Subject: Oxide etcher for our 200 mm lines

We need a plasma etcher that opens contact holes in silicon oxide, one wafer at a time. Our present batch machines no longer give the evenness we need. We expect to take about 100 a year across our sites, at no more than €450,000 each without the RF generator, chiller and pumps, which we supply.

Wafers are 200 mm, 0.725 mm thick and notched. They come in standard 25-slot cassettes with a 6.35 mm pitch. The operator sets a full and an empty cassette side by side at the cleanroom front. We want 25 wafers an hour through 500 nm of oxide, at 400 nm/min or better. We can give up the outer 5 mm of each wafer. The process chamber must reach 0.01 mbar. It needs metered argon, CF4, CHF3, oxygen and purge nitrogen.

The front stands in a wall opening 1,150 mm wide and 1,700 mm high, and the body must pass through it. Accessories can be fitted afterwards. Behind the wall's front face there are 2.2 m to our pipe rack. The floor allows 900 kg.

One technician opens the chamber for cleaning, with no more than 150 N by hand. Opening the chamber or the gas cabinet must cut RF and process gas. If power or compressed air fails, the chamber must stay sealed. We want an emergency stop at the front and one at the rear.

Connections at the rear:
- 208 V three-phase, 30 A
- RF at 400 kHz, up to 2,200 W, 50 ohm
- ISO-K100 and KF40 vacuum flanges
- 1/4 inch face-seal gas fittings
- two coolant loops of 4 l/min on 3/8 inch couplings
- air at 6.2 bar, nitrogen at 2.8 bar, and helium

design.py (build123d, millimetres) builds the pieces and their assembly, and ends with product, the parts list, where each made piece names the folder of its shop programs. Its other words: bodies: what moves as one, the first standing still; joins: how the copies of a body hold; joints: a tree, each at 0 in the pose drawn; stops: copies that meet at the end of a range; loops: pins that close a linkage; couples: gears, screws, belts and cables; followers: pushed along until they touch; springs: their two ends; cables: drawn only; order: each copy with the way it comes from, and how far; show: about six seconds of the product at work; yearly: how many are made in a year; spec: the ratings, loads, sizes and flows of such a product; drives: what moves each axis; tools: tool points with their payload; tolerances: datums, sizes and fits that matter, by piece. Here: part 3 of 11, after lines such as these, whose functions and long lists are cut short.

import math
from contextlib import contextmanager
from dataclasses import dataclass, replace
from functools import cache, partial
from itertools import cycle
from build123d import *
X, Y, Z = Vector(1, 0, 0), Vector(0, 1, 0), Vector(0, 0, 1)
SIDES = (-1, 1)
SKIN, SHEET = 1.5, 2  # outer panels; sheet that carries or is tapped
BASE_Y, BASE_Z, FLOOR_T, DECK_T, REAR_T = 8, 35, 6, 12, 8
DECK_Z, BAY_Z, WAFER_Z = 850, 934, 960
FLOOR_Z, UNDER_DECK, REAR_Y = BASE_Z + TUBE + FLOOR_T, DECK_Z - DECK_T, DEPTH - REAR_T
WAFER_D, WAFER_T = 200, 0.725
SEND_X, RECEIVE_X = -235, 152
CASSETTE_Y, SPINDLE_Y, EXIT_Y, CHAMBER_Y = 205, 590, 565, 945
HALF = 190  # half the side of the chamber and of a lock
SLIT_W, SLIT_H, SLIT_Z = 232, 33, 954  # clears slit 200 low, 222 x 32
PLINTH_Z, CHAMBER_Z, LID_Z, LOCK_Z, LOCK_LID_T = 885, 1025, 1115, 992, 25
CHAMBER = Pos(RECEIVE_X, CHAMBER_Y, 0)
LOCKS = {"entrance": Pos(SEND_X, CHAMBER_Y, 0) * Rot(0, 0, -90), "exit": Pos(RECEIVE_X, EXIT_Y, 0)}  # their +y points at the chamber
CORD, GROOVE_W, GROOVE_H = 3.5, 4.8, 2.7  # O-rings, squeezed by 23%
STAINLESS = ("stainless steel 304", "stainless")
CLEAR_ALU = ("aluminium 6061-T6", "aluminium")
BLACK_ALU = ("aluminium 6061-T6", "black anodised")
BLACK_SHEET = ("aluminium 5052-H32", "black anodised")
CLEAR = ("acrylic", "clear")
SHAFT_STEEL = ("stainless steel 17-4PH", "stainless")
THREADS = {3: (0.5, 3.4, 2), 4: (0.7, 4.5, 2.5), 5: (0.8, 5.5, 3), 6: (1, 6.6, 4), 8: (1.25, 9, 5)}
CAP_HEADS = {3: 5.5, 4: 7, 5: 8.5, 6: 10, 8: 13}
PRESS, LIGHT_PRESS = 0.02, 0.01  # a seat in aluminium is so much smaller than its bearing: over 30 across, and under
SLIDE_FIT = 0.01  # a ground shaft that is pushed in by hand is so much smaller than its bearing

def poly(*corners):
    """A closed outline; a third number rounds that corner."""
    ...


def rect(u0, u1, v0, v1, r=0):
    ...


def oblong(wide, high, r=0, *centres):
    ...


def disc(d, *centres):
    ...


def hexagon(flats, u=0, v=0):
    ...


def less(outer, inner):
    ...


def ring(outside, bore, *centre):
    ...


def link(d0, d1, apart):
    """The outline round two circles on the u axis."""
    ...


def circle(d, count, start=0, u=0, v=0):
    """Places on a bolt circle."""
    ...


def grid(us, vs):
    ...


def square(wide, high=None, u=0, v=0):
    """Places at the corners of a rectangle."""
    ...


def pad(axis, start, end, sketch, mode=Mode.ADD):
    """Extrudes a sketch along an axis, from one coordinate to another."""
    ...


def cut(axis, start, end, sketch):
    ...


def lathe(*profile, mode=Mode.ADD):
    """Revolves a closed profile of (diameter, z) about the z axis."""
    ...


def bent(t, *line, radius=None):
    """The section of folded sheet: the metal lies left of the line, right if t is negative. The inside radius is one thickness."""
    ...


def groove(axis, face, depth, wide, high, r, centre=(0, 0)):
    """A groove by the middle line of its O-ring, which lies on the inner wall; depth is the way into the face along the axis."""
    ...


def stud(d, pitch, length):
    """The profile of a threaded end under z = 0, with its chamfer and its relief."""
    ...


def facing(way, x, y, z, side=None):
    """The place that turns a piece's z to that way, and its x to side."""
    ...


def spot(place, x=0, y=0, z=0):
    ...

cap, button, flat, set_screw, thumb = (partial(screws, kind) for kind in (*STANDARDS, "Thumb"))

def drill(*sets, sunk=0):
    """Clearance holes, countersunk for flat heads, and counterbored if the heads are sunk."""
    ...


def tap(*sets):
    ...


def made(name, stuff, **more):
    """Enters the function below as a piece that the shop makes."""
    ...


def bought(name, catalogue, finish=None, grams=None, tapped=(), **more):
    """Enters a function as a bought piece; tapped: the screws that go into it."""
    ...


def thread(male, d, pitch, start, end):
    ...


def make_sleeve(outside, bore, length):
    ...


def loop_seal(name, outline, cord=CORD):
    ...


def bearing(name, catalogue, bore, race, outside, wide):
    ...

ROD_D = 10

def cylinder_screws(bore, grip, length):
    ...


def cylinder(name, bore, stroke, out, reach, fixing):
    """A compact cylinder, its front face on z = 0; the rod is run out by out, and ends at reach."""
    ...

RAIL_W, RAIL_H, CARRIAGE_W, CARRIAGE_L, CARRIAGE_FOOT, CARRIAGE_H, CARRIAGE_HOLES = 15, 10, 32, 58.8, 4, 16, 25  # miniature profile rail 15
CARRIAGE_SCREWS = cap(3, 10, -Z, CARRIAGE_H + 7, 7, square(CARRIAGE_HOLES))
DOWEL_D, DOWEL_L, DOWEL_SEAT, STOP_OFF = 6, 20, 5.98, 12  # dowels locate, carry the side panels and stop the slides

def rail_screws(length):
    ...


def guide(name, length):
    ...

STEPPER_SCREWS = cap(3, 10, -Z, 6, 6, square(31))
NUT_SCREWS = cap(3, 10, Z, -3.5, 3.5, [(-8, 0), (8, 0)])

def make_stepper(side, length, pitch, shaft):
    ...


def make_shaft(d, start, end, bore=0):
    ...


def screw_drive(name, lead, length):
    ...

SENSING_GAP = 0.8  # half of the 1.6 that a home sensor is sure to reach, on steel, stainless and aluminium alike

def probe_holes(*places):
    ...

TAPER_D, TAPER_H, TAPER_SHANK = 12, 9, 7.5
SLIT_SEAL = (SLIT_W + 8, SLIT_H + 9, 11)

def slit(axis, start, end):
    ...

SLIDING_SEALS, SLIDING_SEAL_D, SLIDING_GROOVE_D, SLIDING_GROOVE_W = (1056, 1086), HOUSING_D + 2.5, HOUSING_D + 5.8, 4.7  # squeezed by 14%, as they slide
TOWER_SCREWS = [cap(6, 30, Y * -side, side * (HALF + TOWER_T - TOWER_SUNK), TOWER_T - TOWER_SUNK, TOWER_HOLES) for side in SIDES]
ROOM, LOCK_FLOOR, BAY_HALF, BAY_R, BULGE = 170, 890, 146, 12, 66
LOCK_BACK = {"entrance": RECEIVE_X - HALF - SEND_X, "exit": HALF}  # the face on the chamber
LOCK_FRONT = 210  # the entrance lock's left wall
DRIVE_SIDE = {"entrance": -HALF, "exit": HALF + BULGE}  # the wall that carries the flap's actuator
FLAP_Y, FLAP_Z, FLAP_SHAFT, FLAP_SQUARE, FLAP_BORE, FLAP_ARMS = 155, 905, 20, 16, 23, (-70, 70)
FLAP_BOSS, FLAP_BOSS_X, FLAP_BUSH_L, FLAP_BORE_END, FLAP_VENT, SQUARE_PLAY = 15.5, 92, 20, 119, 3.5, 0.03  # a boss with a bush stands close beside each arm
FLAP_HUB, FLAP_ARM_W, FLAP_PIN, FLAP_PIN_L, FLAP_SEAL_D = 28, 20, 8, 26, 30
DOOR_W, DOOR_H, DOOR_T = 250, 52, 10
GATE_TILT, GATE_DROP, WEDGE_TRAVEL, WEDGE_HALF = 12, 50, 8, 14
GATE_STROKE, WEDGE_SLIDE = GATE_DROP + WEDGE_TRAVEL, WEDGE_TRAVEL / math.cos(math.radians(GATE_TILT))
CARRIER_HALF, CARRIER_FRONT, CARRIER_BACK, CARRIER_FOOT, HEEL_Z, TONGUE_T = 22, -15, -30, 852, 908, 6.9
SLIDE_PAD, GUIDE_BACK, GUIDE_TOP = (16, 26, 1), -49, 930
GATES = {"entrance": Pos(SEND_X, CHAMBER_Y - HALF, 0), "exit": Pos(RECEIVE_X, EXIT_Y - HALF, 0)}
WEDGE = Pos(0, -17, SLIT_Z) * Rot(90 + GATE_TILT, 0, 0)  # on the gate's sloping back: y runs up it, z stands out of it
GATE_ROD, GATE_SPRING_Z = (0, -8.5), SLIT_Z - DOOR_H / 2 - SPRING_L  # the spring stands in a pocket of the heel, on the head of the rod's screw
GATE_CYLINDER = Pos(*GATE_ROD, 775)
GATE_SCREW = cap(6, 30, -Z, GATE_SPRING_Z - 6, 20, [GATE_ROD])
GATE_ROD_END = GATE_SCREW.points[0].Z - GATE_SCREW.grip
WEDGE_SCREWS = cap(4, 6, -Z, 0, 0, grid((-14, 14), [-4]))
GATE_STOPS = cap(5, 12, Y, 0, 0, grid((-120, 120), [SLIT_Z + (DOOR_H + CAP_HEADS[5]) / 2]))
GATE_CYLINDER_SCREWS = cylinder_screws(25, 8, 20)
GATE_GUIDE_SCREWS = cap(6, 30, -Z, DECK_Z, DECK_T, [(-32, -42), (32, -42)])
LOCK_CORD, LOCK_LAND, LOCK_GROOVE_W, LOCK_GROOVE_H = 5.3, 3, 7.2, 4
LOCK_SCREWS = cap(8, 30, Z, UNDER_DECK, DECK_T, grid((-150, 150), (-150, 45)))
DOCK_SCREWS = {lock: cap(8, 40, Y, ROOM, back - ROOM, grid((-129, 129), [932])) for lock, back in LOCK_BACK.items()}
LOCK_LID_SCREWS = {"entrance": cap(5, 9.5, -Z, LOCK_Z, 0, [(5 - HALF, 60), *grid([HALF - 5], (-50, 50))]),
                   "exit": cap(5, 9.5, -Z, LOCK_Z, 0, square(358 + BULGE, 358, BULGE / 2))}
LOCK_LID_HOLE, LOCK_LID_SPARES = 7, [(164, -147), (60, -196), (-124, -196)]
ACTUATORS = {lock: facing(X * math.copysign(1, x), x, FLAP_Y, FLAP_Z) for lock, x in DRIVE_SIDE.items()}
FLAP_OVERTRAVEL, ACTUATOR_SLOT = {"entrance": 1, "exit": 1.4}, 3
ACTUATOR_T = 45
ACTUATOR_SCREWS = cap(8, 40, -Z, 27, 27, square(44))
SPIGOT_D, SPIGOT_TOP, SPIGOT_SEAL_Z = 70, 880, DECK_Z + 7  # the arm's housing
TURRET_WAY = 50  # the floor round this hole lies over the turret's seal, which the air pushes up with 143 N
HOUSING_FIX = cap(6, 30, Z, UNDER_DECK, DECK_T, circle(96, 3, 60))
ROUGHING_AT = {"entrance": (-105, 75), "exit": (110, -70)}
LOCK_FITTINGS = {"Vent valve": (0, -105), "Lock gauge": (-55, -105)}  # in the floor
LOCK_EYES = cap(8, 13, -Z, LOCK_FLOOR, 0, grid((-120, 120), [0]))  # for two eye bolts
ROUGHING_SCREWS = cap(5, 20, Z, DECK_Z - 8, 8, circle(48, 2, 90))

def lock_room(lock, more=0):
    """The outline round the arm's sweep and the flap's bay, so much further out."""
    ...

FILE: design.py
def lock_features(lock):
    wall, boss_top = DRIVE_SIDE[lock], FLAP_Z + FLAP_BOSS
    out = math.copysign(1, wall)
    cut(Z, LOCK_FLOOR, LOCK_Z, lock_room(lock))
    pad(Z, LOCK_FLOOR, boss_top, [face for side in SIDES for face in rect(side * FLAP_BOSS_X, side * (HALF - 10), FLAP_Y - FLAP_BOSS, ROOM)])
    fillet([e for e in edges(Select.LAST).filter_by(Axis.Z) if abs(e.length - boss_top + LOCK_FLOOR) < 0.01 and (abs(e.center().X) > FLAP_BOSS_X + 1 or e.center().Y > FLAP_Y)], BAY_R)
    cut(Z, LOCK_Z - LOCK_GROOVE_H, LOCK_Z, less(lock_room(lock, LOCK_LAND + LOCK_GROOVE_W), lock_room(lock, LOCK_LAND)))
    cut(Z, DECK_Z, SPIGOT_TOP + 0.3, disc(SPIGOT_D))
    cut(Z, DECK_Z, LOCK_FLOOR, disc(TURRET_WAY) + disc(24, ROUGHING_AT[lock]) + disc(8, *LOCK_FITTINGS.values()))
    cut(Z, DECK_Z, DECK_Z + 15, disc(12, *LOCK_FITTINGS.values()))
    slit(Y, ROOM, LOCK_BACK[lock])
    groove(Y, LOCK_BACK[lock], -1, *DOCK_SEAL, (0, DOCK_Z))
    groove(Y, LOCK_BACK[lock], -1, *SLIT_SEAL, (0, SLIT_Z))
    cut(X, wall, -out * FLAP_BORE_END, disc(FLAP_BORE, (FLAP_Y, FLAP_Z)))
    cut(Z, FLAP_Z, boss_top, disc(FLAP_VENT, *[(side * (FLAP_BOSS_X + FLAP_BUSH_L + 3), FLAP_Y) for side in SIDES]))  # vents the bore behind each bush
    cut(X, wall, wall - out * 5, disc(FLAP_SEAL_D, (FLAP_Y, FLAP_Z)))
    drill(DOCK_SCREWS[lock])
    tap(LOCK_SCREWS, LOCK_EYES, LOCK_LID_SCREWS[lock], HOUSING_FIX, ACTUATOR_SCREWS.at(ACTUATORS[lock]), ROUGHING_SCREWS.at(Pos(*ROUGHING_AT[lock])))
    tap(GATE_STOPS.at(GATES[lock]).seen_from(LOCKS[lock]))


DOCK_SEAL, DOCK_Z = (276, 62, 10), 953  # runs outside the two screws, and a slit seal inside them
loop_seal("Dock seal", oblong(*DOCK_SEAL))


@made("Entrance lock", BLACK_ALU, threads=LOCK_EYES.threads)
def make_entrance_lock():
    with BuildPart() as lock:
        pad(Z, DECK_Z, LOCK_Z, rect(-HALF, HALF, -LOCK_FRONT, LOCK_BACK["entrance"], 3))
        lock_features("entrance")
        slit(X, 0, HALF)
        tap(*[s.at(CHAMBER).seen_from(LOCKS["entrance"]) for s in TOWER_SCREWS])
    return lock.part


@made("Exit lock", CLEAR_ALU, threads=LOCK_EYES.threads)
def make_exit_lock():
    with BuildPart() as lock:
        pad(Z, DECK_Z, LOCK_Z, rect(-HALF, HALF + BULGE, -HALF, HALF, 3))
        lock_features("exit")
        slit(Y, -HALF, 0)
        tap(PANE_SCREWS.seen_from(LOCKS["exit"]))
    return lock.part


@made("Entrance lock lid", ("acrylic", "#6a6f96 clear"))
def make_entrance_lock_lid():
    with BuildPart() as lid:
        pad(Z, LOCK_Z, LOCK_Z + LOCK_LID_T, rect(1 - HALF, HALF + 3, 2 - LOCK_FRONT, HALF, 6))
        cut(Z, LOCK_Z, LOCK_Z + LOCK_LID_T, rect(HALF - 1, HALF + 20, 125, HALF + 20, 6))  # clears the hinge tower
        cut(Z, LOCK_Z, LOCK_Z + LOCK_LID_T, disc(LOCK_LID_HOLE, *LOCK_LID_SPARES))
        LOCK_LID_SCREWS["entrance"].bore(LOCK_LID_HOLE, -LOCK_LID_T, 0)
    return lid.part


@made("Exit lock lid", CLEAR)
def make_exit_lock_lid():
    with BuildPart() as lid:
        pad(Z, LOCK_Z, LOCK_Z + LOCK_LID_T, rect(1 - HALF, HALF + BULGE - 1, 1 - HALF, HALF - 2, 6))
        LOCK_LID_SCREWS["exit"].bore(LOCK_LID_HOLE, -LOCK_LID_T, 0)
    return lid.part


@made("Flap", CLEAR_ALU)
def make_flap():
    r, foot = FLAP_HUB / 2, SLIT_Z - DOOR_H / 2
    with BuildPart() as flap:
        pad(Y, ROOM - DOOR_T, ROOM, oblong(DOOR_W, DOOR_H, 16, (0, SLIT_Z)))
        for x in FLAP_ARMS:
            pad(X, x - FLAP_ARM_W / 2, x + FLAP_ARM_W / 2, poly((FLAP_Y - r, FLAP_Z - r, r), (FLAP_Y + r, FLAP_Z - r, r), (FLAP_Y + r, SLIT_Z + 10), (FLAP_Y - 4, SLIT_Z + 10), (FLAP_Y - 4, foot), (FLAP_Y - r, foot)))
        fillet([e for e in flap.edges().filter_by(Axis.Y) if abs(e.center().Z - foot) < 0.01 and e.length < DOOR_T - 0.5], 3)
        cut(X, -BAY_HALF, BAY_HALF, disc(FLAP_SHAFT, (FLAP_Y, FLAP_Z)))
        cut(Y, FLAP_Y - r, FLAP_Y + r, disc(FLAP_PIN, *grid(FLAP_ARMS, [FLAP_Z])))
        groove(Y, ROOM, -1, *SLIT_SEAL, (0, SLIT_Z))
    return flap.part


def flap_shaft(lock):
    wall = abs(DRIVE_SIDE[lock])
    pad(X, 0.5 - FLAP_BORE_END, wall + 14, disc(FLAP_SHAFT))
    cut(X, wall, wall + 14, less(disc(2 * FLAP_SHAFT), oblong(FLAP_SQUARE - SQUARE_PLAY, FLAP_SQUARE - SQUARE_PLAY)))
    cut(Y, -FLAP_SHAFT, FLAP_SHAFT, disc(FLAP_PIN - PRESS, *grid(FLAP_ARMS, [0])))


@made("Entrance flap shaft", SHAFT_STEEL)
def make_entrance_flap_shaft():
    with BuildPart() as shaft:
        flap_shaft("entrance")
    return shaft.part


@made("Exit flap shaft", SHAFT_STEEL)
def make_exit_flap_shaft():
    with BuildPart() as shaft:
        flap_shaft("exit")
    return shaft.part


TOGGLE_ACTUATOR = "pneumatic toggle-lock rotary actuator (power clamp) 40, opening adjustable to 105 degrees, square 16 H7, clamps 120 N m, holds 380 N m, with slotted flange and reed switches"
ACTUATOR_END = -190


@bought("Flap actuator case", TOGGLE_ACTUATOR, "aluminium", 1500)
def make_flap_actuator_case():
    with BuildPart() as case:
        pad(Z, 0, ACTUATOR_T, rect(-80, 32, -32, 32, 8))
        pad(X, ACTUATOR_END, -80, oblong(60, ACTUATOR_T - 4, 16, (0, ACTUATOR_T / 2)))
        cut(Z, 0, 40.2, disc(28.1))
        for wide, start in ((THREADS[ACTUATOR_SCREWS.d][1], 0), (CAP_HEADS[ACTUATOR_SCREWS.d] + 1, ACTUATOR_SCREWS.grip)):
            slot = oblong(wide, wide + ACTUATOR_SLOT, wide / 2)[0]
            cut(Z, start, ACTUATOR_T, [Pos(p.X, p.Y) * Rot(0, 0, math.degrees(math.atan2(p.Y, p.X))) * slot for p in ACTUATOR_SCREWS.points])
    return case.part


@bought("Flap actuator rotor", TOGGLE_ACTUATOR, "ground steel", 160)
def make_flap_actuator_rotor():
    with BuildPart() as rotor:
        pad(Z, 0.5, 40, disc(28))
        cut(Z, 0, 15, oblong(FLAP_SQUARE, FLAP_SQUARE))
    return rotor.part


def on_wedge(up, out=0):
    """A corner in the side view of a gate or its carrier."""
    return tuple(spot(WEDGE, 0, up, out))[1:]


@made("Gate", CLEAR_ALU)
def make_gate():
    foot, low, high = SLIT_Z - DOOR_H / 2, on_wedge(-WEDGE_HALF), on_wedge(WEDGE_HALF)
    with BuildPart() as gate:
        pad(Y, -DOOR_T, 0, oblong(DOOR_W, DOOR_H, 4, (0, SLIT_Z)))
        pad(Y, -13, -DOOR_T, rect(-58, 58, foot, high[1], 4) + rect(-77, 77, foot, SLIT_Z - 3, 4))
        cut(Y, -13, -DOOR_T, oblong(12, 30, 5.5, *grid((-30, 30), [SLIT_Z + 12])) + disc(7, *grid((-62, 62), [SLIT_Z - 11])))
        pad(X, -CARRIER_HALF, CARRIER_HALF, poly(low, high, (-DOOR_T, high[1]), (-DOOR_T, low[1])))
        cut(Z, foot, foot + DOWEL_L / 2 + 2, disc(DOWEL_SEAT, GATE_ROD))
        groove(Y, 0, -1, *SLIT_SEAL, (0, SLIT_Z))
        tap(WEDGE_SCREWS.at(WEDGE))
    return gate.part


@made("Gate carrier", CLEAR_ALU)
def make_gate_carrier():
    liner = SLIDE_PAD[2]
    heel, root, neck = -liner - 0.1, on_wedge(-WEDGE_HALF, liner), on_wedge(-WEDGE_HALF - 1, liner + TONGUE_T)
    with BuildPart() as carrier:  # its back bears on the guide, its heel on the lock
        pad(X, -CARRIER_HALF, CARRIER_HALF, poly((CARRIER_BACK, CARRIER_FOOT), (heel, CARRIER_FOOT), (heel, HEEL_Z - 5), (heel - 1.4, HEEL_Z), (CARRIER_FRONT - 2.5, HEEL_Z, 3.5), (CARRIER_FRONT - 2.5, root[1] - 25, 15), root,
                                                 on_wedge(WEDGE_HALF, liner), on_wedge(WEDGE_HALF, liner + TONGUE_T), (*neck, 4.5), (CARRIER_BACK, neck[1] - 4)))
        extrude([WEDGE * face for p in WEDGE_SCREWS.points for face in oblong(5.1, 5.1 + WEDGE_SLIDE + 2, 2.55, (p.X, p.Y + WEDGE_SLIDE / 2 - 1))], liner + TONGUE_T, mode=Mode.SUBTRACT)
        extrude(WEDGE * Pos(0, 0, liner + TONGUE_T) * disc(8)[0], -3, mode=Mode.SUBTRACT)
        cut(Z, CARRIER_FOOT, GATE_ROD_END, disc(ROD_D + 0.1, GATE_ROD))
        drill(GATE_SCREW, sunk=HEEL_Z - GATE_SCREW.points[0].Z)
    return carrier.part


@made("Slide pad", ("PTFE slideway liner", "#3f6f62 plastic"))
def make_slide_pad():
    with BuildPart() as liner:
        pad(Z, 0, SLIDE_PAD[2], oblong(*SLIDE_PAD[:2], 2))
    return liner.part


@made("Gate guide", CLEAR_ALU)
def make_gate_guide():
    foot, face, half, floor = GATE_CYLINDER.position.Z, CARRIER_BACK - SLIDE_PAD[2] - 0.1, CARRIER_HALF + 1, GATE_CYLINDER_SCREWS.grip
    with BuildPart() as block:  # hangs under the deck, and reaches up through it behind the carrier
        pad(Y, GUIDE_BACK, 12, poly((-40, foot), (40, foot), (40, UNDER_DECK), (half, UNDER_DECK), (half, foot + floor, 5), (-half, foot + floor, 5), (-half, UNDER_DECK), (-40, UNDER_DECK)))
        pad(Y, GUIDE_BACK, face, poly((-half, foot), (half, foot), (half, UNDER_DECK), (half - 5, UNDER_DECK, 4), (half - 5, GUIDE_TOP, 2), (5 - half, GUIDE_TOP, 2), (5 - half, UNDER_DECK, 4), (-half, UNDER_DECK)))
        extrude(GATE_CYLINDER * disc(ROD_D + 2)[0], floor, mode=Mode.SUBTRACT)
        drill(GATE_CYLINDER_SCREWS.at(GATE_CYLINDER))
        tap(GATE_GUIDE_SCREWS)
    return block.part


KF25_FLANGE = [(26.2, -2.5), (26.2, 0), (40, 0), (40, -3), (28, -4.6)]  # KF25 flange, its face on z = 0


@bought("Roughing valve", "vacuum angle valve KF25, air to open, bulkhead flange with FKM O-ring", "aluminium", 620)
def make_roughing_valve():
    with BuildPart() as valve:
        lathe((24, DECK_Z), (60, DECK_Z), (60, DECK_Z - 8), (28, DECK_Z - 8), (28, DECK_Z - 30), (0, DECK_Z - 30), (0, DECK_Z - 28), (24, DECK_Z - 28))
        pad(Z, DECK_Z - 135, DECK_Z - 30, oblong(38, 38, 5))
        with BuildPart(mode=Mode.PRIVATE) as outlet:
            lathe((0, -2.5), *KF25_FLANGE, (28, -50), (0, -50))
        add(facing(X, 50, 0, DECK_Z - 50) * outlet.part)
        cut(Z, DECK_Z - 64, DECK_Z, disc(24))
        cut(X, 0, 50, disc(22, (0, DECK_Z - 50)))
        drill(ROUGHING_SCREWS)
    return valve.part


FITTING_L = 80


def make_lock_fitting(d, side_port):
    """A valve or gauge that screws into the lock's floor from below, and seals by the O-ring of its boss."""
    with BuildPart() as fitting:
        lathe((6, -10), (12, -10), (12, 0), (18, 0), (18, 40), (d, 40), (d, FITTING_L, 2), (0, FITTING_L), (0, 34), (6, 34))
        pad(Z, 14, 22, less(hexagon(19), disc(6)))
        if side_port:
            pad(Y, 4, 22, disc(10, (0, 30)))
            cut(Y, 0, 22, disc(5, (0, 30)))
    return fitting.part


bought("Vent valve", "inert gas vent valve with diffuser, solenoid 24 V 4 W, O-ring boss M12 x 1.5", "stainless", 210, threads=thread(True, 12, 1.5, 0, -10))(make_lock_fitting, 30, True)
bought("Lock gauge", "Pirani gauge with atmosphere switch, 24 V, O-ring boss M12 x 1.5", "light grey paint", 130, threads=thread(True, 12, 1.5, 0, -10))(make_lock_fitting, 36, False)


# ---------------------------------------------------------------- Transfer arms, about the shoulder; they reach along +y
LINK, BLADE_REACH, FOLDED = 130, 143, -31  # folded, an arm turns past the shut flap
TUCKED = -2.4  # it draws back by this much while the flap swings past its wafer
STATIONS = {"entrance": (CHAMBER_Y - SPINDLE_Y, RECEIVE_X - SEND_X), "exit": (EXIT_Y - CASSETTE_Y, CHAMBER_Y - EXIT_Y)}  # from the shoulder: outside, chamber
SWINGS = {lock: [round(math.degrees(math.asin((far - BLADE_REACH) / 2 / LINK)) - FOLDED, 1) for far in STATIONS[lock]] for lock in LOCKS}
ARMS = {"entrance": Pos(SEND_X, CHAMBER_Y, 0) * Rot(0, 0, 180), "exit": Pos(RECEIVE_X, EXIT_Y, 0)}
TURNS = {"entrance": 90, "exit": 180}
UPPER_ARM = Rot(0, 0, FOLDED)
FOREARM = UPPER_ARM * Pos(LINK, 0, 0) * Rot(0, 0, 180 - 2 * FOLDED)
WRIST = Pos(0, 2 * LINK * math.sin(math.radians(FOLDED)), 0)
BAND_Z, UPPER_Z, FORE_BAND_Z, FORE_Z, BLADE_T = 923, 931, 941, 949, 2.5
LARGE_TEETH, SMALL_TEETH, LARGE_D, SMALL_D, LARGE_FLANGE_D = 30, 15, 46.6, 22.7, 49  # pulleys HTD 5M: large at shoulder and wrist, small at the elbow
BAND_W, BAND_T = 6, 1.5  # with the fork blocked, the servo's peak pulls a belt with 335 N
TOOTH_GAP, TOOTH_SUNK, TURRET_TEETH, TEETH_Z = 3.2, 1, 48, (712, 724)
ARM_FOOT, TURRET_Z, TURN_MOTOR_X, TURRET_PULLEY_D, MOTOR_PULLEY_D = 735, 700, -83.6, 75.2, 24.3  # the centres of a belt of 335
TURRET_BEARING_Z, TURRET_SEAL_Z, ELBOW_BEARINGS, LEAD_IN = 860, SPIGOT_TOP - 7, (UPPER_Z, FORE_Z - 6), 0.5
TURRET_SEAT, ELBOW_SEAT, WRIST_SEAT = 55 - PRESS, 16 - LIGHT_PRESS, 21 - LIGHT_PRESS
TURRET_JOURNAL, BONDED_JOURNAL, TURRET_NECK, SHOULDER_JOURNAL, SHOULDER_D = 30 - SLIDE_FIT, 30 - 2 * SLIDE_FIT, 29, 12 - SLIDE_FIT, 14
TURRET_JOURNALS, SHOULDER_BEARINGS = [(TURRET_Z + 10, ARM_FOOT + 14), (TURRET_BEARING_Z - 1, TURRET_SEAL_Z)], (TURRET_Z, BAND_Z - 3)
SHOULDER_STEPS = (SHOULDER_BEARINGS[0] + 5, SHOULDER_BEARINGS[1] - 0.5)
FORK_PADS = [(0, BLADE_REACH - 80), (-26.5, BLADE_REACH + 28), (26.5, BLADE_REACH + 28)]  # all that touches the wafer
TURN_MOTOR, REACH_MOTOR = facing(-Z, TURN_MOTOR_X, 0, ARM_FOOT), Pos(0, 0, TURRET_Z - 10)
SERVO_SCREWS = button(4, 12, Z, -5, 5, square(40)[::3])
SERVO_SLOT = 3  # lets the turn's servo tension its belt
WRIST_BEARINGS, WRIST_BOSS_D = (FORE_Z - 6, FORE_Z + 2), 28  # a pair, which a wave spring sets against each other
MOTOR_PLATE_T, SERVO_FLAT = 8, 3.5  # from the servo's axis to the flat on its shaft
MOTOR_PLATE_SCREWS = button(4, 12, Z, ARM_FOOT - 6, 6, circle(63, 3, 60))
TURRET_SCREW = set_screw(6, 10, -X, TURRET_NECK / 2 + 10, -13.5, [(0, TURRET_Z + 5)])
TURRET_DOG, DOG_CIRCLE, DOG_ROOM = facing(-X, (DOWEL_L - TURRET_PULLEY_D) / 2, 0, TURRET_Z + 5), 92, 13  # a pin that meets the head of a locked screw just past either end of the turn

DOG_STARTS, STOP_HEAD_Z = {"entrance": 90, "exit": 180}, TURRET_Z + 7
TURN_STOPS = {lock: cap(8, 30, Z, STOP_HEAD_Z, ARM_FOOT - MOTOR_PLATE_T - STOP_HEAD_Z, circle(DOG_CIRCLE, 1, start - DOG_ROOM) + circle(DOG_CIRCLE, 1, start + TURNS[lock] + DOG_ROOM))
              for lock, start in DOG_STARTS.items()}
PINION_SCREW = set_screw(3, 6, -X, SERVO_FLAT + 6, -3.5, [(0, 717.5)])
REACH_SCREW = set_screw(3, 6, -X, SERVO_FLAT + 6, 0, [(0, TURRET_Z - 3)])
SHOULDER_FLAT, ELBOW_FLAT, UPPER_TOP = 5, 3, FORE_BAND_Z - 2  # from each shaft's axis to the flat that times its link
SHOULDER_SCREW = set_screw(6, 10, X, -SHOULDER_FLAT - 10, -5, [(0, UPPER_Z + 4)])
ELBOW_SCREW = set_screw(3, 6, X, -ELBOW_FLAT - 6, -5, [(0, FORE_Z + 3.5)])
BLADE_SCREWS = flat(3, 10, -Z, WAFER_Z, BLADE_T, [(-3.5, 0), (3.5, 0)])
ARM_SERVO = "strain wave servo actuator 11, 50 to 1, 24 V 20 W, 3.5 N m, with encoder and slotted flange"
bearing("Turret bearing", "BEARING 6006", 30, 38, 55, 13)
bearing("Shaft bearing", "BEARING 6801", 12, 14.9, 21, 5)
bearing("Elbow bearing", "BEARING 688", 8, 10.5, 16, 5)
bought("Wrist wave washer", "nested wave spring washer 12 x 15, 60 N at 1.5, stainless", "stainless", material="stainless spring steel 301")(make_sleeve, 14.8, 12.2, WAFER_Z - BLADE_T - FORE_Z - 7)
bought("Turret seal", "shaft seal 35 x 55 x 7 FKM", "black rubber", material="rubber FKM")(make_sleeve, 55, 35, 7)


@bought("Arm servo shaft", ARM_SERVO, "ground steel")
def make_arm_servo_shaft():
    with BuildPart() as shaft:
        pad(Z, -10, 22, disc(8))
        cut(Z, 3, 22, rect(SERVO_FLAT, 5, -4, 4))
    return shaft.part


@bought("Arm servo case", ARM_SERVO, "black paint", 480)
def make_arm_servo_case():
    with BuildPart() as servo:
        pad(Z, -5, 0, less(oblong(50, 50, 5), oblong(4.5 + SERVO_SLOT, 4.5, 2.25, *[(p.X, p.Y) for p in SERVO_SCREWS.points])))
        lathe((0, -5), (40, -5), (40, -35), (33, -35), (33, -85, 2), (0, -85))
        cut(Z, -10.2, 0, disc(8.1))
    return servo.part


def pulley_teeth(low, high, d, count, centre=(0, 0)):
    cut(Z, low, high, disc(TOOTH_GAP, *circle(d - TOOTH_SUNK, count, 0, *centre)))


@bought("Turn pulley", "timing pulley HTD 5M, 16 teeth, 9 mm belt, bore 8, with set screw", "aluminium", 20, [PINION_SCREW])
def make_turn_pulley():
    with BuildPart() as pulley:
        lathe((8, 711), (30, 711), (30, 712.5), (MOTOR_PULLEY_D, 712.5), (MOTOR_PULLEY_D, 722.5), (30, 722.5), (30, 724), (8, 724))
        pulley_teeth(712.5, 722.5, MOTOR_PULLEY_D, 16)
        tap(PINION_SCREW)
    return pulley.part


def make_belt(d0, d1, apart, wide, thick):  # the belt's back, without its teeth
    with BuildPart() as belt:
        pad(Z, 0, wide, less(link(d0 + 2 * thick, d1 + 2 * thick, apart), link(d0, d1, apart)))
    return belt.part


bought("Turn belt", "timing belt round-tooth 5M, 9 wide, endless, 335 long", "black rubber", 12)(make_belt, TURRET_PULLEY_D, MOTOR_PULLEY_D, -TURN_MOTOR_X, 9, 2)
TENSIONER = Rot(0, 0, -math.degrees(math.asin((LARGE_D - SMALL_D) / 2 / LINK))) * Pos(LINK / 2, LARGE_D / 2)  # midway along a span, which travels 41 between the pulleys


@bought("Arm belt", "timing belt HTD 5M, polyurethane with steel cords, 6 wide, 370 long, ends in clips with a tensioning screw", "black rubber", 14)
def make_arm_belt():
    with BuildPart() as belt:
        add(make_belt(LARGE_D, SMALL_D, LINK, BAND_W, BAND_T))
        with BuildPart(mode=Mode.PRIVATE) as clips:  # the screw draws the two ends together
            for side in SIDES:
                pad(X, side * 2, side * 11, rect(-5, BAND_T + 0.8, 0, BAND_W))
            pad(X, -11, 11, disc(2.5, (-2.6, BAND_W / 2)))
            pad(X, 11, 13.5, disc(4.5, (-2.6, BAND_W / 2)))
        add(TENSIONER * clips.part)
    return belt.part


@made("Arm housing", CLEAR_ALU)
def make_arm_housing():
    top, seat = SPIGOT_TOP, TURRET_SEAT
    with BuildPart() as housing:
        lathe((seat, ARM_FOOT + LEAD_IN), (56, ARM_FOOT), (72, ARM_FOOT), (72, UNDER_DECK), (110, UNDER_DECK), (110, DECK_Z), (SPIGOT_D - 0.05, DECK_Z), (SPIGOT_D - 0.05, top - 1), (SPIGOT_D - 2, top),
              (56, top), (seat, top - LEAD_IN), (seat, TURRET_BEARING_Z), (50, TURRET_BEARING_Z), (50, ARM_FOOT + 13), (seat, ARM_FOOT + 13))
        cut(Z, SPIGOT_SEAL_Z - SLIDING_GROOVE_W / 2, SPIGOT_SEAL_Z + SLIDING_GROOVE_W / 2, ring(SPIGOT_D, SPIGOT_D - 2 * GROOVE_H))
        drill(HOUSING_FIX)
        tap(MOTOR_PLATE_SCREWS)
    return housing.part


@made("Arm motor plate", CLEAR_ALU)
def make_arm_motor_plate():
    with BuildPart() as plate:  # also keeps the lower bearing in
        pad(Z, ARM_FOOT - MOTOR_PLATE_T, ARM_FOOT, less(rect(-112, 56, -36, 56, 8), disc(50) + disc(14, (TURN_MOTOR_X, 0))))
        drill(MOTOR_PLATE_SCREWS, sunk=MOTOR_PLATE_T - MOTOR_PLATE_SCREWS.grip)
        tap(SERVO_SCREWS.at(TURN_MOTOR), *TURN_STOPS.values())
    return plate.part


@made("Turret shaft", STAINLESS)
def make_turret_shaft():
    top, (lower, upper) = BAND_Z + 7, TURRET_JOURNALS
    with BuildPart() as shaft:  # the arm's load turns with it, so it slides in its inner rings, and the outer ones are tight
        lathe((21, TURRET_Z), (TURRET_NECK - 1, TURRET_Z), (TURRET_NECK, TURRET_Z + LEAD_IN), (TURRET_NECK, lower[0] - 1), (TURRET_JOURNAL, lower[0]), (TURRET_JOURNAL, lower[1]),
              (TURRET_NECK, lower[1]), (TURRET_NECK, upper[0] - 2), (BONDED_JOURNAL, upper[0]), (BONDED_JOURNAL, upper[1]),
              (34, TURRET_SEAL_Z), (35, TURRET_SEAL_Z + 1), (35, BAND_Z - 1), (LARGE_FLANGE_D, BAND_Z - 1), (LARGE_FLANGE_D, BAND_Z),
              (LARGE_D, BAND_Z), (LARGE_D, top), (22, top), (21, top - LEAD_IN), (21, top - 10), (18, top - 10), (18, TURRET_Z + 5), (21, TURRET_Z + 5))
        pulley_teeth(BAND_Z, top, LARGE_D, LARGE_TEETH)
    return shaft.part


@made("Turret pulley", CLEAR_ALU)
def make_turret_pulley():
    with BuildPart() as pulley:  # 48 teeth 5M
        lathe((20, TURRET_Z - 10), (TURRET_PULLEY_D, TURRET_Z - 10), (TURRET_PULLEY_D, TEETH_Z[1]), (37, TEETH_Z[1]), (37, ARM_FOOT), (30, ARM_FOOT), (30, TURRET_Z), (20, TURRET_Z))
        extrude(TURRET_DOG * disc(DOWEL_SEAT)[0], DOWEL_L, both=True, mode=Mode.SUBTRACT)
        REACH_SCREW.bore(3.5, -TURRET_PULLEY_D / 2, 0)
        pulley_teeth(*TEETH_Z, TURRET_PULLEY_D, TURRET_TEETH)
        tap(SERVO_SCREWS.at(REACH_MOTOR), TURRET_SCREW)
    return pulley.part


@made("Shoulder shaft", STAINLESS)
def make_shoulder_shaft():
    foot, top, (lower, upper) = TURRET_Z - 6, UPPER_TOP, SHOULDER_STEPS
    with BuildPart() as shaft:  # its lower bearing is pressed to the shoulder and locates it; its upper end slides in the other
        lathe((8, foot), (11, foot), (12, foot + LEAD_IN), (12, lower), (SHOULDER_D, lower), (SHOULDER_D, upper), (SHOULDER_JOURNAL, upper), (SHOULDER_JOURNAL, top - LEAD_IN),
              (11, top), (0, top), (0, foot + 20), (8, foot + 20))
        cut(Z, UPPER_Z + 1, top, [UPPER_ARM * rect(-7, -SHOULDER_FLAT, -6, 6)[0]])
        tap(REACH_SCREW)
    return shaft.part


@made("Upper arm", CLEAR_ALU)
def make_upper_arm():
    with BuildPart() as arm:
        pad(Z, UPPER_Z, UPPER_TOP, link(40, 28, LINK))
        pad(Z, UPPER_Z, FORE_BAND_Z, disc(28, (LINK, 0)))  # the belt's flange
        pad(Z, UPPER_Z, FORE_Z - 1, disc(SMALL_D, (LINK, 0)))
        pulley_teeth(FORE_BAND_Z, FORE_Z - 1, SMALL_D, SMALL_TEETH, (LINK, 0))
        cut(Z, UPPER_Z, FORE_Z, disc(12) + disc(14, (LINK, 0)))
        for z in ELBOW_BEARINGS:
            cut(Z, z, z + 5, disc(ELBOW_SEAT, (LINK, 0)))
        tap(SHOULDER_SCREW)
    return arm.part


@made("Elbow shaft", STAINLESS)
def make_elbow_shaft():
    with BuildPart() as shaft:
        lathe((0, BAND_Z), (SMALL_D, BAND_Z), (SMALL_D, UPPER_Z - 1), (10, UPPER_Z - 1),
              (10, ELBOW_BEARINGS[0]), (8, ELBOW_BEARINGS[0]), (8, FORE_Z + 7 - LEAD_IN), (7, FORE_Z + 7), (0, FORE_Z + 7))
        pulley_teeth(BAND_Z, UPPER_Z - 1, SMALL_D, SMALL_TEETH)
        cut(Z, FORE_Z + 1, FORE_Z + 7, rect(-5, -ELBOW_FLAT, -4, 4))
    return shaft.part


@made("Forearm", CLEAR_ALU)
def make_forearm():
    with BuildPart() as arm:
        pad(Z, FORE_Z, FORE_Z + 7, less(link(28, 32, LINK), disc(8)))
        pad(Z, WRIST_BEARINGS[0], FORE_Z, disc(WRIST_BOSS_D, (LINK, 0)))
        cut(Z, *WRIST_BEARINGS, disc(18, (LINK, 0)))
        for z in WRIST_BEARINGS:
            cut(Z, z, z + 5, disc(WRIST_SEAT, (LINK, 0)))
        tap(ELBOW_SCREW)
    return arm.part


@made("Wrist shaft", CLEAR_ALU)
def make_wrist_shaft():
    seat = WRIST_BEARINGS[0]
    with BuildPart() as shaft:
        lathe((0, FORE_BAND_Z - 1), (LARGE_FLANGE_D, FORE_BAND_Z - 1), (LARGE_FLANGE_D, FORE_BAND_Z), (LARGE_D, FORE_BAND_Z), (LARGE_D, FORE_Z - 1), (WRIST_BOSS_D + 3, FORE_Z - 1),
              (WRIST_BOSS_D + 3, seat - 0.5), (14, seat - 0.5), (14, seat), (12, seat), (12, WAFER_Z - BLADE_T), (0, WAFER_Z - BLADE_T))
        pulley_teeth(FORE_BAND_Z, FORE_Z - 1, LARGE_D, LARGE_TEETH)
        tap(BLADE_SCREWS)
    return shaft.part


@made("Wafer fork", CLEAR_ALU)
def make_wafer_fork():
    side = [(16, -16, 12), (36, 90, 30), (36, BLADE_REACH + 40, 8), (17, BLADE_REACH + 40, 8), (17, BLADE_REACH - 17, 16)]
    with BuildPart() as fork:  # passes between the lift pins and round the spindle
        pad(Z, WAFER_Z - BLADE_T, WAFER_Z, poly(*side, *[(-u, v, r) for u, v, r in side[::-1]]))
        cut(Z, WAFER_Z - 0.5, WAFER_Z, less(rect(-50, 50, 30, BLADE_REACH + 50), disc(10, *FORK_PADS)))
        drill(BLADE_SCREWS)
    return fork.part


# ---------------------------------------------------------------- Cassette indexers, about the wafers' axis
WELL_X, WELL_FRONT, WELL_BACK, WELL_Z = 122, -112, 115, 755  # four smooth walls reach below the platform's travel
PLATFORM_Z, PLATFORM_T, INDEX_RANGE = 930, 8, (-155, 8)
SLOTS, SLOT_PITCH, FIRST_SLOT, CASSETTE_H = 25, 6.35, 25.4, 203  # wafer slots 200
FILLED_SLOTS = (22,)
LIFT = Pos(0, 10) * Rot(0, 0, 90)  # the lift stands at the well's left side
BACK_Y, LIFT_SCREW_Y, SHELF_Z, LIFT_CARRIAGE_Z, LIFT_ARM_Z = WELL_X + SHEET, 68, 540, 692, 713
LIFT_RAIL, LIFT_CARRIAGE = facing(-Y, 0, BACK_Y, 622), facing(-Y, 0, BACK_Y, LIFT_CARRIAGE_Z)
LIFT_MOTOR, LIFT_NUT = Pos(0, LIFT_SCREW_Y, SHELF_Z), Pos(0, LIFT_SCREW_Y, LIFT_ARM_Z)
LIFT_STOPS = [(STOP_OFF, LIFT_CARRIAGE_Z + end + side * (CARRIAGE_L + DOWEL_D) / 2) for side, end in zip(SIDES, INDEX_RANGE)]
LIFT_POSTS = grid([0], (-42, 42))
LIFT_HOME = facing(-Y, -STOP_OFF, BACK_Y - CARRIAGE_FOOT + SENSING_GAP, LIFT_CARRIAGE_Z)  # feels the carriage
BACK_SCREWS = cap(6, 30, -Z, DECK_Z, DECK_T, grid((-34, 34), [BACK_Y + 7]))
SHELF_SCREWS = cap(4, 16, -Y, BACK_Y + 8, 8, grid((-29, 29), [SHELF_Z + 4]))
LINER_SCREWS = button(4, 8, Y, WELL_X, SHEET, grid((-18, 18), [810]))
POST_L = PLATFORM_Z - PLATFORM_T - LIFT_ARM_Z - 12
PLATFORM_SCREWS = flat(6, 16, -Z, PLATFORM_Z, PLATFORM_T, LIFT_POSTS).at(LIFT)
LOCATOR_SCREWS = cap(3, 10, -Z, PLATFORM_Z + 4, 4, grid((-25, 25), [2]))
SWITCH_AT, GUIDE_PINS = (0, -45), grid((-72, 72), [-10])
SWITCH_SCREWS = cap(3, 10, -Z, PLATFORM_Z + 4, 4, grid((-24, 24), SWITCH_AT[1:]))
CASSETTE_GUIDES = [(side * (95 - TAPER_D / 2 - 0.2), 80) for side in SIDES]  # inside the cassette's walls, at its mouth
BAR_Y, BAR_Z, LEVER_X = (14, 22), 5, 14.5  # the cassette's cross bar, and the switch's lever that it presses down
SENSOR_Y, STALK_T = 52, 3
SENSOR_SCREWS = cap(3, 10, -Y, SENSOR_Y + 4, 4, grid((-10, 10), [PLATFORM_Z - 5]))
guide("Indexer", 240)
screw_drive("Indexer", 2, 200)


@made("Indexer back plate", CLEAR_ALU)
def make_indexer_back_plate():
    with BuildPart() as plate:
        pad(Y, BACK_Y, BACK_Y + 14, rect(-45, 45, 495, UNDER_DECK))
        cut(Y, BACK_Y, BACK_Y + 14, disc(DOWEL_SEAT, *LIFT_STOPS))
        probe_holes(LIFT_HOME)
        drill(SHELF_SCREWS, sunk=6)
        tap(BACK_SCREWS, LINER_SCREWS, rail_screws(240).at(LIFT_RAIL))
    return plate.part


@made("Indexer shelf", CLEAR_ALU)
def make_indexer_shelf():
    with BuildPart() as shelf:
        pad(Z, SHELF_Z, SHELF_Z + 8, rect(-36, 36, LIFT_SCREW_Y - 22, BACK_Y))
        cut(Z, SHELF_Z, SHELF_Z + 8, rect(-22, 22, BACK_Y - 30, BACK_Y + 10, 4) + disc(22.1, (0, LIFT_SCREW_Y)))
        drill(STEPPER_SCREWS.at(LIFT_MOTOR), sunk=2)
        tap(SHELF_SCREWS)
    return shelf.part


@made("Indexer bracket", CLEAR_ALU)
def make_indexer_bracket():
    face = BACK_Y - CARRIAGE_H
    with BuildPart() as bracket:
        pad(X, -18, 18, poly((face, 672), (face, LIFT_ARM_Z + 12), (-56, LIFT_ARM_Z + 12), (-56, LIFT_ARM_Z), (face - CARRIAGE_SCREWS.grip, LIFT_ARM_Z, 4.5), (face - CARRIAGE_SCREWS.grip, 672)))
        cut(Z, LIFT_ARM_Z, LIFT_ARM_Z + 12, disc(10.4, (0, LIFT_SCREW_Y)) + disc(8, *LIFT_POSTS))
        drill(CARRIAGE_SCREWS.at(LIFT_CARRIAGE))
        tap(NUT_SCREWS.at(LIFT_NUT))
    return bracket.part


@made("Indexer post", STAINLESS, threads=thread(True, 8, 1.25, -2.5, -12))
def make_indexer_post():
    with BuildPart() as post:
        pad(Z, 0, POST_L, hexagon(17))
        lathe(*stud(8, 1.25, 12), (0, 0))
        cut(Z, POST_L - 16, POST_L, disc(6))
    return post.part


@made("Cassette platform", BLACK_ALU)
def make_cassette_platform():
    side = [(96, -106, 6), (96, 40, 4), (118, 40, 4), (118, 110, 5), (94, 110, 6), (36, 45, 4)]
    with BuildPart() as platform:
        pad(Z, PLATFORM_Z - PLATFORM_T, PLATFORM_Z, poly(*side, *[(-u, v, r) for u, v, r in side[::-1]]))
        cut(Z, PLATFORM_Z - PLATFORM_T, PLATFORM_Z, disc(8, SWITCH_AT) + disc(DOWEL_SEAT, *GUIDE_PINS, *CASSETTE_GUIDES))
        drill(PLATFORM_SCREWS)
        tap(LOCATOR_SCREWS, SWITCH_SCREWS)
    return platform.part


@made("Cassette locator", ("aluminium 6061-T6", "#c8283c anodised"))
def make_cassette_locator():
    front, back, floor = BAR_Y[0] - 0.2, BAR_Y[1] + 0.2, PLATFORM_Z + BAR_Z - 0.5
    with BuildPart() as locator:
        pad(Z, PLATFORM_Z, PLATFORM_Z + 10, rect(-32, 32, -6, 44, 2))
        cut(X, -32, 32, poly((front, floor), (back, floor), (back, PLATFORM_Z + 7), (back + 3, PLATFORM_Z + 10), (front - 3, PLATFORM_Z + 10), (front, PLATFORM_Z + 7)))  # takes the cassette's cross bar
        cut(Z, PLATFORM_Z + 2.5, PLATFORM_Z + 10, rect(LEVER_X - 2.5, LEVER_X + 2.5, -6, 44))
        drill(LOCATOR_SCREWS, sunk=6)
    return locator.part


@bought("Cassette switch", "limit switch with a long lever, 24 V", "black plastic", 33)
def make_cassette_switch():
    with BuildPart() as switch:
        pad(Z, PLATFORM_Z, PLATFORM_Z + 6, oblong(60, 44, 3, SWITCH_AT))
        pad(Z, PLATFORM_Z + 6, PLATFORM_Z + 11, oblong(34, 18, 4, (0, -40)))
        pad(X, LEVER_X - 1.5, LEVER_X + 1.5, rect(-30, 42, PLATFORM_Z + BAR_Z - 2, PLATFORM_Z + BAR_Z, 0.9))  # the lever, as the cross bar holds it down in the locator's slot
        drill(SWITCH_SCREWS, sunk=2)
    return switch.part


@bought("Wafer sensor", "reflective wafer sensor in bracket, 24 V", "stainless", 35)
def make_wafer_sensor():
    y, top = SENSOR_Y, PLATFORM_Z + 8
    with BuildPart() as sensor:  # stands still, and looks up at the lowest wafer as the cassette comes down
        pad(Z, top - 21, top, poly((-20, y), (20, y), (20, y + 30), (18, y + 30), (18, y + 4), (-15, y + 4), (-15, y + 35), (-20, y + 35)))
        cut(X, 18, 20, poly((y + 7, top), (y + 30, top), (y + 30, top - 9)))
        pad(Z, top - 8, top - 1, rect(-15, -4, y + 9, y + 31))
        cut(Z, top - 4, top - 1, oblong(11, 1.5, 0, (-9.5, y + 16), (-9.5, y + 24)))
        pad(X, -4, 18, disc(5, (y + 17, top - 6.5)))
        drill(SENSOR_SCREWS)
    return sensor.part


@made("Sensor stalk", BLACK_SHEET)
def make_sensor_stalk():
    with BuildPart() as stalk:
        pad(X, -20, 20, bent(-STALK_T, (SENSOR_Y, PLATFORM_Z + 2), (SENSOR_Y, WELL_Z + 8), (WELL_BACK, WELL_Z + 8)))
        tap(SENSOR_SCREWS)
    return stalk.part


@made("Well liner", BLACK_SHEET)
def make_well_liner():
    with BuildPart() as liner:  # two are welded into a well
        pad(Z, WELL_Z, BAY_Z - SHEET, bent(SHEET, (-WELL_X, WELL_FRONT + SHEET), (-WELL_X, WELL_BACK), (WELL_X + SHEET, WELL_BACK)))
        cut(Y, WELL_BACK, WELL_BACK + SHEET, rect(HOOK_X - 11, HOOK_X + 11, 905, BAY_Z))
        drill(LINER_SCREWS.at(LIFT))
    return liner.part


@bought("Cassette", "wafer cassette 200, 25 slots", "black plastic", 650, material="PP", prop=True)
def make_cassette():
    wall = [(95, 100), (116, 100), (116, 95), (105, 95), (105, -25), (72, -82), (72, -106), (64, -106), (64, -70), (95, -20)]
    with BuildPart() as cassette:
        pad(Z, 0, CASSETTE_H, poly(*wall) + poly(*[(-u, v) for u, v in wall]))
        pad(Z, BAR_Z, BAR_Z + 8, rect(-96, 96, *BAR_Y))  # cross bar
        pad(Z, CASSETTE_H - 4, CASSETTE_H, poly((-96, 60), (-96, -22), (-66, -74), (-66, -100), (66, -100), (66, -74), (96, -22), (96, 60)))
        slot = poly((-101.5, 101), (-101.5, -101.5, 101.5), (101.5, -101.5, 101.5), (101.5, 101))[0]
        extrude([Pos(0, 0, FIRST_SLOT - 0.9 + k * SLOT_PITCH) * slot for k in range(SLOTS)], 1.8, dir=Z, mode=Mode.SUBTRACT)
    return cassette.part


# ---------------------------------------------------------------- Shuttle, spindle and notch finder, along the send lane
LANE = Pos(SEND_X, 0, 0)
HOOK_Y, HOOK_X, HOOK_W = 370, 32, 18
SHUTTLE_RANGE = (CASSETTE_Y - HOOK_Y, SPINDLE_Y - HOOK_Y)
TRACK_X, TRACK_Z, LEAD_X, LEAD_Z, SLED_Y = 145, DECK_Z + 8, 170, 896, HOOK_Y + 100
SHUTTLE_RAIL, SHUTTLE_CARRIAGE = Pos(TRACK_X, 498, TRACK_Z), Pos(TRACK_X, SLED_Y, TRACK_Z)
SHUTTLE_MOTOR, SHUTTLE_NUT = facing(Y, LEAD_X, 244, LEAD_Z), facing(Y, LEAD_X, SLED_Y - 5, LEAD_Z)
SHUTTLE_STOPS = [(TRACK_X - STOP_OFF, SLED_Y + end + side * (CARRIAGE_L + DOWEL_D) / 2) for side, end in zip(SIDES, SHUTTLE_RANGE)]
TAIL_Y, TAIL_T, CARRIER_Z, HOSE_ROD_Z, HOSE_POSTS = 730, 8, 949.5, 914, (325.5, 730)
TAIL_BEARING = facing(Y, LEAD_X, TAIL_Y + TAIL_T - 5, LEAD_Z)
TRACK_SCREWS = cap(5, 20, -Z, TRACK_Z, 8, grid([180], (290, 700)))
TRACK_END_SCREWS = [cap(4, 16, Y, 244, 8, grid((156, 184), [DECK_Z + 4])), cap(4, 16, -Y, TAIL_Y + TAIL_T, TAIL_T, grid((161, 179), [DECK_Z + 4]))]
SHUTTLE_HOME = Pos(LEAD_X, SLED_Y + 20, TRACK_Z + CARRIAGE_H - SENSING_GAP)  # feels the sled
CARRIER_Y, SUCTION_AT, SUCTION_Z = (HOOK_Y + 37, HOOK_Y + 138), (HOOK_X - 0.5, HOOK_Y + 44), CARRIER_Z + 4.5  # the vacuum's way to the hook's groove
NIPPLE = facing(-Z, SUCTION_AT[0], HOOK_Y + 66, CARRIER_Z)
SUCTION_PLUG = set_screw(3, 6, Y, CARRIER_Y[0], 0, [(SUCTION_AT[0], SUCTION_Z)])
SLED_POST, SLED_TOP = (HOOK_Y + 124, HOOK_Y + 136), CARRIER_Z + 4  # the carrier sits on it with a rebate
CARRIER_SCREWS = flat(3, 10, -Z, WAFER_Z - BLADE_T, 4, [(HOOK_X - 3.5, HOOK_Y + 127.5), (HOOK_X + 3.5, HOOK_Y + 132)])
HOOK_SCREWS = flat(3, 10, -Z, WAFER_Z, BLADE_T, grid((HOOK_X - 4.5, HOOK_X + 4.5), [HOOK_Y + 56]))
HOSE_POST_SCREW = button(4, 12, -Z, DECK_Z + 5, 5, [(HOOK_X, 10)])
SPINDLE, SPINDLE_LIFT, CRADLE_Z, SPIN_MOTOR_Z = Pos(SEND_X, SPINDLE_Y, 0), 10, 856, 906
SPINDLE_CYLINDER = Pos(0, 0, UNDER_DECK)
SPINDLE_CYLINDER_SCREWS = cylinder_screws(20, DECK_T, 20)
CRADLE_SCREW = flat(6, 16, -Z, CRADLE_Z + 7, 7, [(0, 0)])
SPIN_MOTOR_SCREWS = cap(3, 10, -Z, 6, 6, square(23)[::3])
CHUCK_SCREW = set_screw(3, 6, X, -8.5, -1, [(0, SPIN_MOTOR_Z + 15)])
FINDER_Y = SPINDLE_Y - WAFER_D / 2
FINDER_EYE = (0, FINDER_Y)  # the sensor looks past the wafer's edge at a reflector under the upper jaw
FINDER_SCREWS = button(4, 12, Z, BAY_Z - SHEET, SHEET, grid((-27, 5), [FINDER_Y - 6]))
SPIN_MOTOR = "NEMA stepper motor 11, 28 x 32, hollow shaft 5, 0.06 N m, with encoder and vacuum inlet"
guide("Shuttle", 460)
screw_drive("Shuttle", 8, 500)
cylinder("Spindle cylinder", 20, SPINDLE_LIFT, 0, CRADLE_Z - UNDER_DECK, SPINDLE_CYLINDER_SCREWS)
bought("Spindle motor case", SPIN_MOTOR, "black paint", 110, [SPIN_MOTOR_SCREWS])(make_stepper, 30, 32, 23, 5)
bought("Spindle motor shaft", SPIN_MOTOR, "ground steel")(make_shaft, 5, -6.8, 20, 3)
bought("Finder reflector", "adhesive reflector 14 x 0.5", "white plastic")(make_sleeve, 14, 0, 0.5)
bought("Finder sensor", "coaxial infrared emitter and photodiode in a sleeve 8 x 10, with leads, 5 V", "stainless", 2)(make_sleeve, 7.9, 0, 10)


@made("Shuttle track", CLEAR_ALU)
def make_shuttle_track():
    with BuildPart() as track:
        pad(Z, DECK_Z, TRACK_Z, less(rect(126, 193, 252, TAIL_Y), disc(DOWEL_SEAT, *SHUTTLE_STOPS)))
        probe_holes(SHUTTLE_HOME)
        drill(TRACK_SCREWS)
        tap(rail_screws(460).at(SHUTTLE_RAIL), *TRACK_END_SCREWS)
    return track.part


@made("Shuttle motor plate", CLEAR_ALU)
def make_shuttle_motor_plate():
    with BuildPart() as plate:
        pad(Y, 244, 252, less(rect(147, 193, DECK_Z, LEAD_Z + 23), disc(22.1, (LEAD_X, LEAD_Z))))
        drill(STEPPER_SCREWS.at(SHUTTLE_MOTOR), sunk=2)
        drill(TRACK_END_SCREWS[0])
    return plate.part


@made("Shuttle tail block", CLEAR_ALU)
def make_shuttle_tail_block():
    with BuildPart() as block:
        pad(Y, TAIL_Y, TAIL_Y + TAIL_T, less(rect(155, 185, DECK_Z, BAY_Z - SHEET), disc(14, (LEAD_X, LEAD_Z))))
        cut(Y, TAIL_BEARING.position.Y, TAIL_Y + TAIL_T, disc(ELBOW_SEAT, (LEAD_X, LEAD_Z)))
        drill(TRACK_END_SCREWS[1])
    return block.part


@made("Shuttle sled", BLACK_ALU)
def make_shuttle_sled():
    seat, post = TRACK_Z + CARRIAGE_H, SLED_POST
    with BuildPart() as sled:
        pad(Z, seat, seat + 7, poly((HOOK_X - 8, post[0]), (128, post[0], 5), (128, SLED_Y - 18), (185, SLED_Y - 18), (185, post[1]), (HOOK_X - 8, post[1])))
        pad(Y, SLED_Y - 5, SLED_Y + 5, less(rect(155, 185, seat, LEAD_Z + 14), disc(10.4, (LEAD_X, LEAD_Z))))
        pad(Y, *post, less(rect(HOOK_X - 8, HOOK_X + 8, seat, SLED_TOP), disc(9, (HOOK_X, HOSE_ROD_Z))))
        drill(CARRIAGE_SCREWS.at(SHUTTLE_CARRIAGE))
        tap(NUT_SCREWS.at(SHUTTLE_NUT), CARRIER_SCREWS)
    return sled.part


@made("Hook carrier", BLACK_ALU)
def make_hook_carrier():
    with BuildPart() as carrier:
        pad(Z, CARRIER_Z, WAFER_Z - BLADE_T, rect(HOOK_X - HOOK_W / 2, HOOK_X + HOOK_W / 2, *CARRIER_Y, 2))
        cut(Z, CARRIER_Z, SLED_TOP, rect(HOOK_X - HOOK_W, HOOK_X + HOOK_W, SLED_POST[0], CARRIER_Y[1]))
        cut(Y, CARRIER_Y[0], NIPPLE.position.Y, disc(2.5, (SUCTION_AT[0], SUCTION_Z)))
        cut(Z, SUCTION_Z, WAFER_Z, disc(1.6, SUCTION_AT))
        cut(Z, CARRIER_Z, SUCTION_Z + 1.5, disc(3, tuple(NIPPLE.position)[:2]))
        drill(CARRIER_SCREWS)
        tap(HOOK_SCREWS, SUCTION_PLUG)
    return carrier.part


@made("Shuttle hook", CLEAR_ALU)
def make_shuttle_hook():
    outer, inner = HOOK_X + HOOK_W / 2, HOOK_X - HOOK_W / 2
    with BuildPart() as hook:
        pad(Z, WAFER_Z - BLADE_T, WAFER_Z, poly((outer, HOOK_Y + 62), (inner, HOOK_Y + 62), (inner, HOOK_Y - inner, inner), (-inner, HOOK_Y - inner, inner), (-inner, HOOK_Y + 24, 2),
                                                (-outer, HOOK_Y + 24, 2), (-outer, HOOK_Y - outer, outer), (outer, HOOK_Y - outer, outer)))
        cut(Z, WAFER_Z - BLADE_T, WAFER_Z, rect(-outer, outer, HOOK_Y - outer - 1, HOOK_Y - 38))
        cut(Z, WAFER_Z - 0.5, WAFER_Z, bent(3, (-HOOK_X - 1, HOOK_Y + 18), (-HOOK_X - 1, HOOK_Y - HOOK_X - 1), (HOOK_X + 1, HOOK_Y - HOOK_X - 1), (HOOK_X + 1, HOOK_Y + 46), radius=HOOK_X - 2))  # vacuum groove
        cut(Z, WAFER_Z - BLADE_T, WAFER_Z, disc(2, SUCTION_AT))
        drill(HOOK_SCREWS)
    return hook.part


@bought("Vacuum nipple", "barbed nipple M3 for tube 3 x 2", "stainless", threads=thread(True, 3, 0.5, 0, -3))
def make_vacuum_nipple():
    with BuildPart() as nipple:
        lathe((1.2, -3), (3, -3), (3, 0), (2.4, 2.5), (2.4, 7), (1.2, 7))
        pad(Z, 0, 2.5, less(hexagon(5), disc(1.2)))
    return nipple.part


@made("Hose rod", STAINLESS)
def make_hose_rod():
    with BuildPart() as rod:  # carries the hook's coiled vacuum tube
        pad(Z, 0, HOSE_POSTS[1] - HOSE_POSTS[0] + 6, disc(8))
        chamfer(rod.edges().filter_by(GeomType.CIRCLE), 0.5)
    return rod.part


@made("Hose rod post", BLACK_ALU)
def make_hose_rod_post():
    with BuildPart() as post:
        pad(Y, -3, 3, less(rect(HOOK_X - 7, HOOK_X + 7, DECK_Z, HOSE_ROD_Z + 7), disc(7.98, (HOOK_X, HOSE_ROD_Z))))
        pad(Z, DECK_Z, DECK_Z + 5, rect(HOOK_X - 7, HOOK_X + 7, 0, 16))
        drill(HOSE_POST_SCREW)
    return post.part


@made("Spindle cradle", CLEAR_ALU)
def make_spindle_cradle():
    with BuildPart() as cradle:
        pad(X, -17, 17, less(rect(-24, 24, CRADLE_Z, SPIN_MOTOR_Z + 6), rect(-19, 19, CRADLE_Z + 7, SPIN_MOTOR_Z, 4)))
        cut(Z, SPIN_MOTOR_Z, SPIN_MOTOR_Z + 6, disc(22.1))
        cut(Z, SPIN_MOTOR_Z, SPIN_MOTOR_Z + 6, rect(-17, 0, -3.5, 3.5))  # lets the motor's shaft in
        drill(CRADLE_SCREW, SPIN_MOTOR_SCREWS.at(Pos(0, 0, SPIN_MOTOR_Z)))
    return cradle.part
